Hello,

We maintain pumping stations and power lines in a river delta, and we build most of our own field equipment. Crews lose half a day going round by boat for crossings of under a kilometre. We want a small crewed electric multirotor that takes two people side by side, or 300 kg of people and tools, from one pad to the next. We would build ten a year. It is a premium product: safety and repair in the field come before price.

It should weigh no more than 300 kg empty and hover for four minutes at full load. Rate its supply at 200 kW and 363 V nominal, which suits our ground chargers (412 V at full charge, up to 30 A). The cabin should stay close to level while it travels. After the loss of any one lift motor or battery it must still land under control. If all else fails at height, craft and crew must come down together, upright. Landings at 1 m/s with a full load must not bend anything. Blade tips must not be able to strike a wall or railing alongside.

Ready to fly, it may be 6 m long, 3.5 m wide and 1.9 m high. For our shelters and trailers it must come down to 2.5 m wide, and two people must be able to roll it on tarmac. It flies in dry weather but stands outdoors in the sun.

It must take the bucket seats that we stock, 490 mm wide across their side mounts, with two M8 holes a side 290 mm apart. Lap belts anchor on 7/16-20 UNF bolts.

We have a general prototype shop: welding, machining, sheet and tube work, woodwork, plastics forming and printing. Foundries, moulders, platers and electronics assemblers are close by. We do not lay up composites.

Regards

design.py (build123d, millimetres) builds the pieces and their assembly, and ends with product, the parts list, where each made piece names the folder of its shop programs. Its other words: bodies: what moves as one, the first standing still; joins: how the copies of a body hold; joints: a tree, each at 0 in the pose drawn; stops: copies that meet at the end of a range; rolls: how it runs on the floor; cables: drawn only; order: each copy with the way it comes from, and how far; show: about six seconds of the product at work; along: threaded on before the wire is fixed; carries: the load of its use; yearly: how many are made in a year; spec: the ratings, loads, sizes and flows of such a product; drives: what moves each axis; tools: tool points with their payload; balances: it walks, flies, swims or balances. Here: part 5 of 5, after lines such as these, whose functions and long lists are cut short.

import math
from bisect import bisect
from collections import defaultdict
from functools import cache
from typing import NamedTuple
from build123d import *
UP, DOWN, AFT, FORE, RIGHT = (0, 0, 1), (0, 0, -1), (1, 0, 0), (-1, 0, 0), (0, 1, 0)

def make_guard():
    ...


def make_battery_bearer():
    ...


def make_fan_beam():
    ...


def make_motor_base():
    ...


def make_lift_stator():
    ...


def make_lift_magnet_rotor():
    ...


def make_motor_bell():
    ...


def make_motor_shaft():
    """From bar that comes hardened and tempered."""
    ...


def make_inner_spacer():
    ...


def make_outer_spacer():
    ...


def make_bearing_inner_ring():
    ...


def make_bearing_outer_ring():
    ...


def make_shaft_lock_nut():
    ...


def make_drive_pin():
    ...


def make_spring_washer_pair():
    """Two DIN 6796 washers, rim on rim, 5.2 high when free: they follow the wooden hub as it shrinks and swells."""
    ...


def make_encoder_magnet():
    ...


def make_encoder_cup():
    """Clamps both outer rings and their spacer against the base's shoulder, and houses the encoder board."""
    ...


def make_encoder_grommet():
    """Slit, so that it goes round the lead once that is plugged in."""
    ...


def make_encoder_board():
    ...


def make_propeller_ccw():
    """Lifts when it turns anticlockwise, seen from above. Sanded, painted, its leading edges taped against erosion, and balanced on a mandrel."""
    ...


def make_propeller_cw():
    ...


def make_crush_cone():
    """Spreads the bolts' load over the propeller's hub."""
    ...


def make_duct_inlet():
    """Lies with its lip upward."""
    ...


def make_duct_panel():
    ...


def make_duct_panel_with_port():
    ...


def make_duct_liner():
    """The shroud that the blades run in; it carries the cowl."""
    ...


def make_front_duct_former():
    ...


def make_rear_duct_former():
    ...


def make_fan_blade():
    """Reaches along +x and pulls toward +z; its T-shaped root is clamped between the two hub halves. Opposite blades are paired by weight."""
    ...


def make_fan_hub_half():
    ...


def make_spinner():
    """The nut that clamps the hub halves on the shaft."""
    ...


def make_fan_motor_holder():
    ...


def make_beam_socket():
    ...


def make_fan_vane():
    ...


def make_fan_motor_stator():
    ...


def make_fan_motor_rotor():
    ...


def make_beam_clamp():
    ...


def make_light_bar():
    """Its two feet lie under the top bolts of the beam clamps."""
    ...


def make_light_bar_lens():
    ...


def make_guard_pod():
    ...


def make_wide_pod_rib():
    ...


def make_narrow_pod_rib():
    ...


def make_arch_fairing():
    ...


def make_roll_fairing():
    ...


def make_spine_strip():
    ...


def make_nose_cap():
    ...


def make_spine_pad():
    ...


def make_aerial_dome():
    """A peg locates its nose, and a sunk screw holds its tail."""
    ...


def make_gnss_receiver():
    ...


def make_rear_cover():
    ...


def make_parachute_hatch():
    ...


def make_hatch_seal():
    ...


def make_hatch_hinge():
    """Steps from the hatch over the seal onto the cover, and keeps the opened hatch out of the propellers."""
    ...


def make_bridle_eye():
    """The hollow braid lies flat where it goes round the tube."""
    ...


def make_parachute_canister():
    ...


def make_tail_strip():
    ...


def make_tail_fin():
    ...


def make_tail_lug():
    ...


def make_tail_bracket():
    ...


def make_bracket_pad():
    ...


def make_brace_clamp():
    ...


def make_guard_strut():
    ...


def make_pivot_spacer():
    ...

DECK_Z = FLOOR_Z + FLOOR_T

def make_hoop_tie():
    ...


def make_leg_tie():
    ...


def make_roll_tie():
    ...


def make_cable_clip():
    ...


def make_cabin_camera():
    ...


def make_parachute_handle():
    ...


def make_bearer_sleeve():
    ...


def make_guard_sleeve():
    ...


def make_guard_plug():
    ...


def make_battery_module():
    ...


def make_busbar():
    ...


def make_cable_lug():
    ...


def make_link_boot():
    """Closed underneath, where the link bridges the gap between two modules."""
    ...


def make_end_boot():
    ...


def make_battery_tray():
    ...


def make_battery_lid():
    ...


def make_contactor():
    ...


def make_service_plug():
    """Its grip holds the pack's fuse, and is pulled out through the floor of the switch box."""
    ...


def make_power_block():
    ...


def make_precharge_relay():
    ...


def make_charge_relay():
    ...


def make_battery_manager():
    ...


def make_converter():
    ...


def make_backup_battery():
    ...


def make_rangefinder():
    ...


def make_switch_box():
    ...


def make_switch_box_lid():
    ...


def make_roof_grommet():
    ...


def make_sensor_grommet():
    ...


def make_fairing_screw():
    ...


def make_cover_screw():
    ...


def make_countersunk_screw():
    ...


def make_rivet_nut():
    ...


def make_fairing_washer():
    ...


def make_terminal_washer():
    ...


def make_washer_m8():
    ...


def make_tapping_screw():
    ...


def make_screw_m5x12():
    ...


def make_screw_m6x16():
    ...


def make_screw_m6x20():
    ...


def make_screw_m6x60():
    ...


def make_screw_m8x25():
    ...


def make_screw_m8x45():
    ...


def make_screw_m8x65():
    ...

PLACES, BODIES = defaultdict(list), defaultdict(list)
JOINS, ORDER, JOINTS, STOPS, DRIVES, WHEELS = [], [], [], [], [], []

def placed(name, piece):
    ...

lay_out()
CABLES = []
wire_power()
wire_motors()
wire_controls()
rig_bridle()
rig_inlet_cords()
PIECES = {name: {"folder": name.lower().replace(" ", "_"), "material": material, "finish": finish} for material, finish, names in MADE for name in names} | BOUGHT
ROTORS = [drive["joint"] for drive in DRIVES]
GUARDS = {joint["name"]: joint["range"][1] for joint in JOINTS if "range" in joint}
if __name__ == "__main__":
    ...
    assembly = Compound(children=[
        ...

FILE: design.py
        *placed("Screw M6x60", make_screw_m6x60()),  # Screw M6x60
        *placed("Cabin camera", make_cabin_camera()),  # Cabin camera
        *placed("Parachute handle", make_parachute_handle()),  # Parachute handle
        *placed("Tail strip", make_tail_strip()),  # Tail strip
        *placed("Tail lug", make_tail_lug()),  # Tail lug
        *placed("Tail fin", make_tail_fin()),  # Tail fin
        *placed("Tapping screw", make_tapping_screw()),  # Tapping screw
        *placed("Bracket pad", make_bracket_pad()),  # Bracket pad
        *placed("Tail bracket", make_tail_bracket()),  # Tail bracket
        *placed("Brace clamp", make_brace_clamp()),  # Brace clamp
        *placed("Rivet nut", make_rivet_nut()),  # Rivet nut
        *placed("Fairing washer", make_fairing_washer()),  # Fairing washer
        *placed("Roll fairing", make_roll_fairing()),  # Roll fairing
        *placed("Fairing screw", make_fairing_screw()),  # Fairing screw
        *placed("Motor base", make_motor_base()),  # Motor base
        *placed("Motor shaft", make_motor_shaft()),  # Motor shaft
        *placed("Lift stator", make_lift_stator()),  # Lift stator
        *placed("Bearing outer ring", make_bearing_outer_ring()),  # Bearing outer ring
        *placed("Bearing inner ring", make_bearing_inner_ring()),  # Bearing inner ring
        *placed("Outer spacer", make_outer_spacer()),  # Outer spacer
        *placed("Inner spacer", make_inner_spacer()),  # Inner spacer
        *placed("Shaft lock nut", make_shaft_lock_nut()),  # Shaft lock nut
        *placed("Encoder magnet", make_encoder_magnet()),  # Encoder magnet
        *placed("Drive pin", make_drive_pin()),  # Drive pin
        *placed("Encoder cup", make_encoder_cup()),  # Encoder cup
        *placed("Encoder board", make_encoder_board()),  # Encoder board
        *placed("Encoder grommet", make_encoder_grommet()),  # Encoder grommet
        *placed("Screw M5x12", make_screw_m5x12()),  # Screw M5x12
        *placed("Motor bell", make_motor_bell()),  # Motor bell
        *placed("Lift magnet rotor", make_lift_magnet_rotor()),  # Lift magnet rotor
        *placed("Countersunk screw", make_countersunk_screw()),  # Countersunk screw
        *placed("Propeller CCW", make_propeller_ccw()),  # Propeller CCW
        *placed("Crush cone", make_crush_cone()),  # Crush cone
        *placed("Spring washer pair", make_spring_washer_pair()),  # Spring washer pair
        *placed("Screw M8x25", make_screw_m8x25()),  # Screw M8x25
        *placed("Propeller CW", make_propeller_cw()),  # Propeller CW
        *placed("Hoop tie", make_hoop_tie()),  # Hoop tie
        *placed("Arch fairing", make_arch_fairing()),  # Arch fairing
        *placed("Guard", make_guard()),  # Guard
        *placed("Guard sleeve", make_guard_sleeve()),  # Guard sleeve
        *placed("Guard plug", make_guard_plug()),  # Guard plug
        *placed("Wide pod rib", make_wide_pod_rib()),  # Wide pod rib
        *placed("Narrow pod rib", make_narrow_pod_rib()),  # Narrow pod rib
        *placed("Guard pod", make_guard_pod()),  # Guard pod
        *placed("Guard strut", make_guard_strut()),  # Guard strut
        *placed("Screw M8x45", make_screw_m8x45()),  # Screw M8x45
        *placed("Pivot spacer", make_pivot_spacer()),  # Pivot spacer
        *placed("Washer M8", make_washer_m8()),  # Washer M8
        *placed("Leg tie", make_leg_tie()),  # Leg tie
        *placed("Roll tie", make_roll_tie()),  # Roll tie
        *placed("Beam clamp", make_beam_clamp()),  # Beam clamp
        *placed("Fan beam", make_fan_beam()),  # Fan beam
        *placed("Screw M8x65", make_screw_m8x65()),  # Screw M8x65
        *placed("Light bar", make_light_bar()),  # Light bar
        *placed("Light bar lens", make_light_bar_lens()),  # Light bar lens
        *placed("Spine pad", make_spine_pad()),  # Spine pad
        *placed("Spine strip", make_spine_strip()),  # Spine strip
        *placed("Nose cap", make_nose_cap()),  # Nose cap
        *placed("Roof grommet", make_roof_grommet()),  # Roof grommet
        *placed("GNSS receiver", make_gnss_receiver()),  # GNSS receiver
        *placed("Aerial dome", make_aerial_dome()),  # Aerial dome
        *placed("Parachute canister", make_parachute_canister()),  # Parachute canister
        *placed("Hatch seal", make_hatch_seal()),  # Hatch seal
        *placed("Rear cover", make_rear_cover()),  # Rear cover
        *placed("Cover screw", make_cover_screw()),  # Cover screw
        *placed("Parachute hatch", make_parachute_hatch()),  # Parachute hatch
        *placed("Hatch hinge", make_hatch_hinge()),  # Hatch hinge
        *placed("Bridle eye", make_bridle_eye()),  # Bridle eye
        *placed("Fan motor holder", make_fan_motor_holder()),  # Fan motor holder
        *placed("Beam socket", make_beam_socket()),  # Beam socket
        *placed("Fan vane", make_fan_vane()),  # Fan vane
        *placed("Duct liner", make_duct_liner()),  # Duct liner
        *placed("Front duct former", make_front_duct_former()),  # Front duct former
        *placed("Rear duct former", make_rear_duct_former()),  # Rear duct former
        *placed("Duct panel with port", make_duct_panel_with_port()),  # Duct panel with port
        *placed("Duct panel", make_duct_panel()),  # Duct panel
        *placed("Duct inlet", make_duct_inlet()),  # Duct inlet
        *placed("Fan motor stator", make_fan_motor_stator()),  # Fan motor stator
        *placed("Fan motor rotor", make_fan_motor_rotor()),  # Fan motor rotor
        *placed("Screw M6x20", make_screw_m6x20()),  # Screw M6x20
        *placed("Fan hub half", make_fan_hub_half()),  # Fan hub half
        *placed("Fan blade", make_fan_blade()),  # Fan blade
        *placed("Spinner", make_spinner()),  # Spinner
        *placed("Cable clip", make_cable_clip()),  # Cable clip
        *placed("Switch box", make_switch_box()),  # Switch box
        *placed("Battery bearer", make_battery_bearer()),  # Battery bearer
        *placed("Bearer sleeve", make_bearer_sleeve()),  # Bearer sleeve
        *placed("Battery tray", make_battery_tray()),  # Battery tray
        *placed("Sensor grommet", make_sensor_grommet()),  # Sensor grommet
        *placed("Power block", make_power_block()),  # Power block
        *placed("Service plug", make_service_plug()),  # Service plug
        *placed("Contactor", make_contactor()),  # Contactor
        *placed("Precharge relay", make_precharge_relay()),  # Precharge relay
        *placed("Charge relay", make_charge_relay()),  # Charge relay
        *placed("Battery manager", make_battery_manager()),  # Battery manager
        *placed("Converter", make_converter()),  # Converter
        *placed("Backup battery", make_backup_battery()),  # Backup battery
        *placed("Rangefinder", make_rangefinder()),  # Rangefinder
        *placed("Busbar", make_busbar()),  # Busbar
        *placed("Cable lug", make_cable_lug()),  # Cable lug
        *placed("Terminal washer", make_terminal_washer()),  # Terminal washer
        *placed("Screw M6x16", make_screw_m6x16()),  # Screw M6x16
        *placed("Switch box lid", make_switch_box_lid()),  # Switch box lid
        *placed("Battery module", make_battery_module()),  # Battery module
        *placed("Link boot", make_link_boot()),  # Link boot
        *placed("End boot", make_end_boot()),  # End boot
        *placed("Battery lid", make_battery_lid()),  # Battery lid
    ])

product = {
    "name": "Two-seat electric air taxi",
    "yearly": 10,
    "pieces": PIECES,
    "bodies": dict(BODIES),
    "joins": JOINS,
    "joints": JOINTS,
    "stops": STOPS,
    "drives": DRIVES,
    "rolls": {"along": list(FORE), "wheels": WHEELS},
    "balances": True,
    "tools": [{"on": "Floor-1", "at": [0, 0, DECK_Z], "payload_kg": 300}],
    "carries": [{"on": ["Seat-1", "Seat-2"], "newtons": 2950}],
    # 363 V (412 V full, 330 V at full lift), two packs of 7 modules in series. Each gives 235 A in hover, 480 A at full lift with its fan, and 520 A if it hovers the craft alone.
    #   Plus: 70 mm2 lead, service plug with 630 A fuse, contactor (bridged by the precharge relay and its resistor), the pack's half of the power block.
    #   Minus: block, second contactor, 70 mm2 lead. A 400 A fuse ties the halves, so either pack feeds all ten motors, and a short takes one half only.
    #   From the fused ways 2 x 16 mm2, plugged into the controllers: left half to the lower lift motors and the left fan, right half to the others.
    # Charging, 412 V 22 A a pack from a charger on the ground: charge inlet, 2 x 4 mm2 with earth and pilot, charge relay, the pack's side of the open contactors.
    # Both poles float: the frame carries no current, the switch box and floor are bonded, and the battery managers watch the insulation.
    # Each lift motor (73 A a phase in hover, 112 A at full lift): its own controller, 3 x 16 mm2 along the hoop; its encoder: 5 V, 15 mA from that controller, six cores beside it.
    # Each fan motor (35 A, 55 A peak, sensorless): its own controller, 3 x 6 mm2 up the roll hoop and in at the duct's outlet. There are no brakes.
    # Each controller runs its own cooling fan, which holds it 50 K above the air in hover.
    # 12 V, two rails that share nothing, each 14.2 V 7 A: converter, backup battery, battery manager, and an eight-core loom (5 A fuse) to one flight board's J1.
    #   The manager drives its pack's contactors (0.14 A each), precharge relay and charge relay from fused outputs of its own.
    #   On a board the processor (0.5 A), the cabin bus (1 A) and the light bar (1 A, on the right board's J5) have a fuse each.
    # CAN: each board has its own drive bus from J2 to one port of all ten controllers, and its own pack bus in the loom, to its manager (left: and the rangefinder).
    #   The cabin bus joins both boards' J4, the GNSS receiver, the radio and the display; either board lands the craft without it.
    # Stop loops, 12 V, one for each pack: one pole each of the key, the stop button and the parachute's switch, in series with that pack's two coils.
    #   Each switch cuts all drives; a broken wire drops one pack only. The key also wakes the managers. The landing button has a pole for each board, on J1.
    "cables": CABLES,
    "order": ORDER,
    "show": [
        {"move": GUARDS, "seconds": 1},
        {"move": {"roll": 500}, "seconds": 1},
        {"move": dict.fromkeys(GUARDS, 0), "seconds": 1},
        {"move": {name: 720 for name in ROTORS if "rotor" in name}, "seconds": 1.5},
        {"move": dict.fromkeys(ROTORS, 2520), "seconds": 2.5, "steady": True},
    ],
    "spec": {"grams": 300000, "size": [5000, None, None], "volts": 363, "watts": 200000},
}
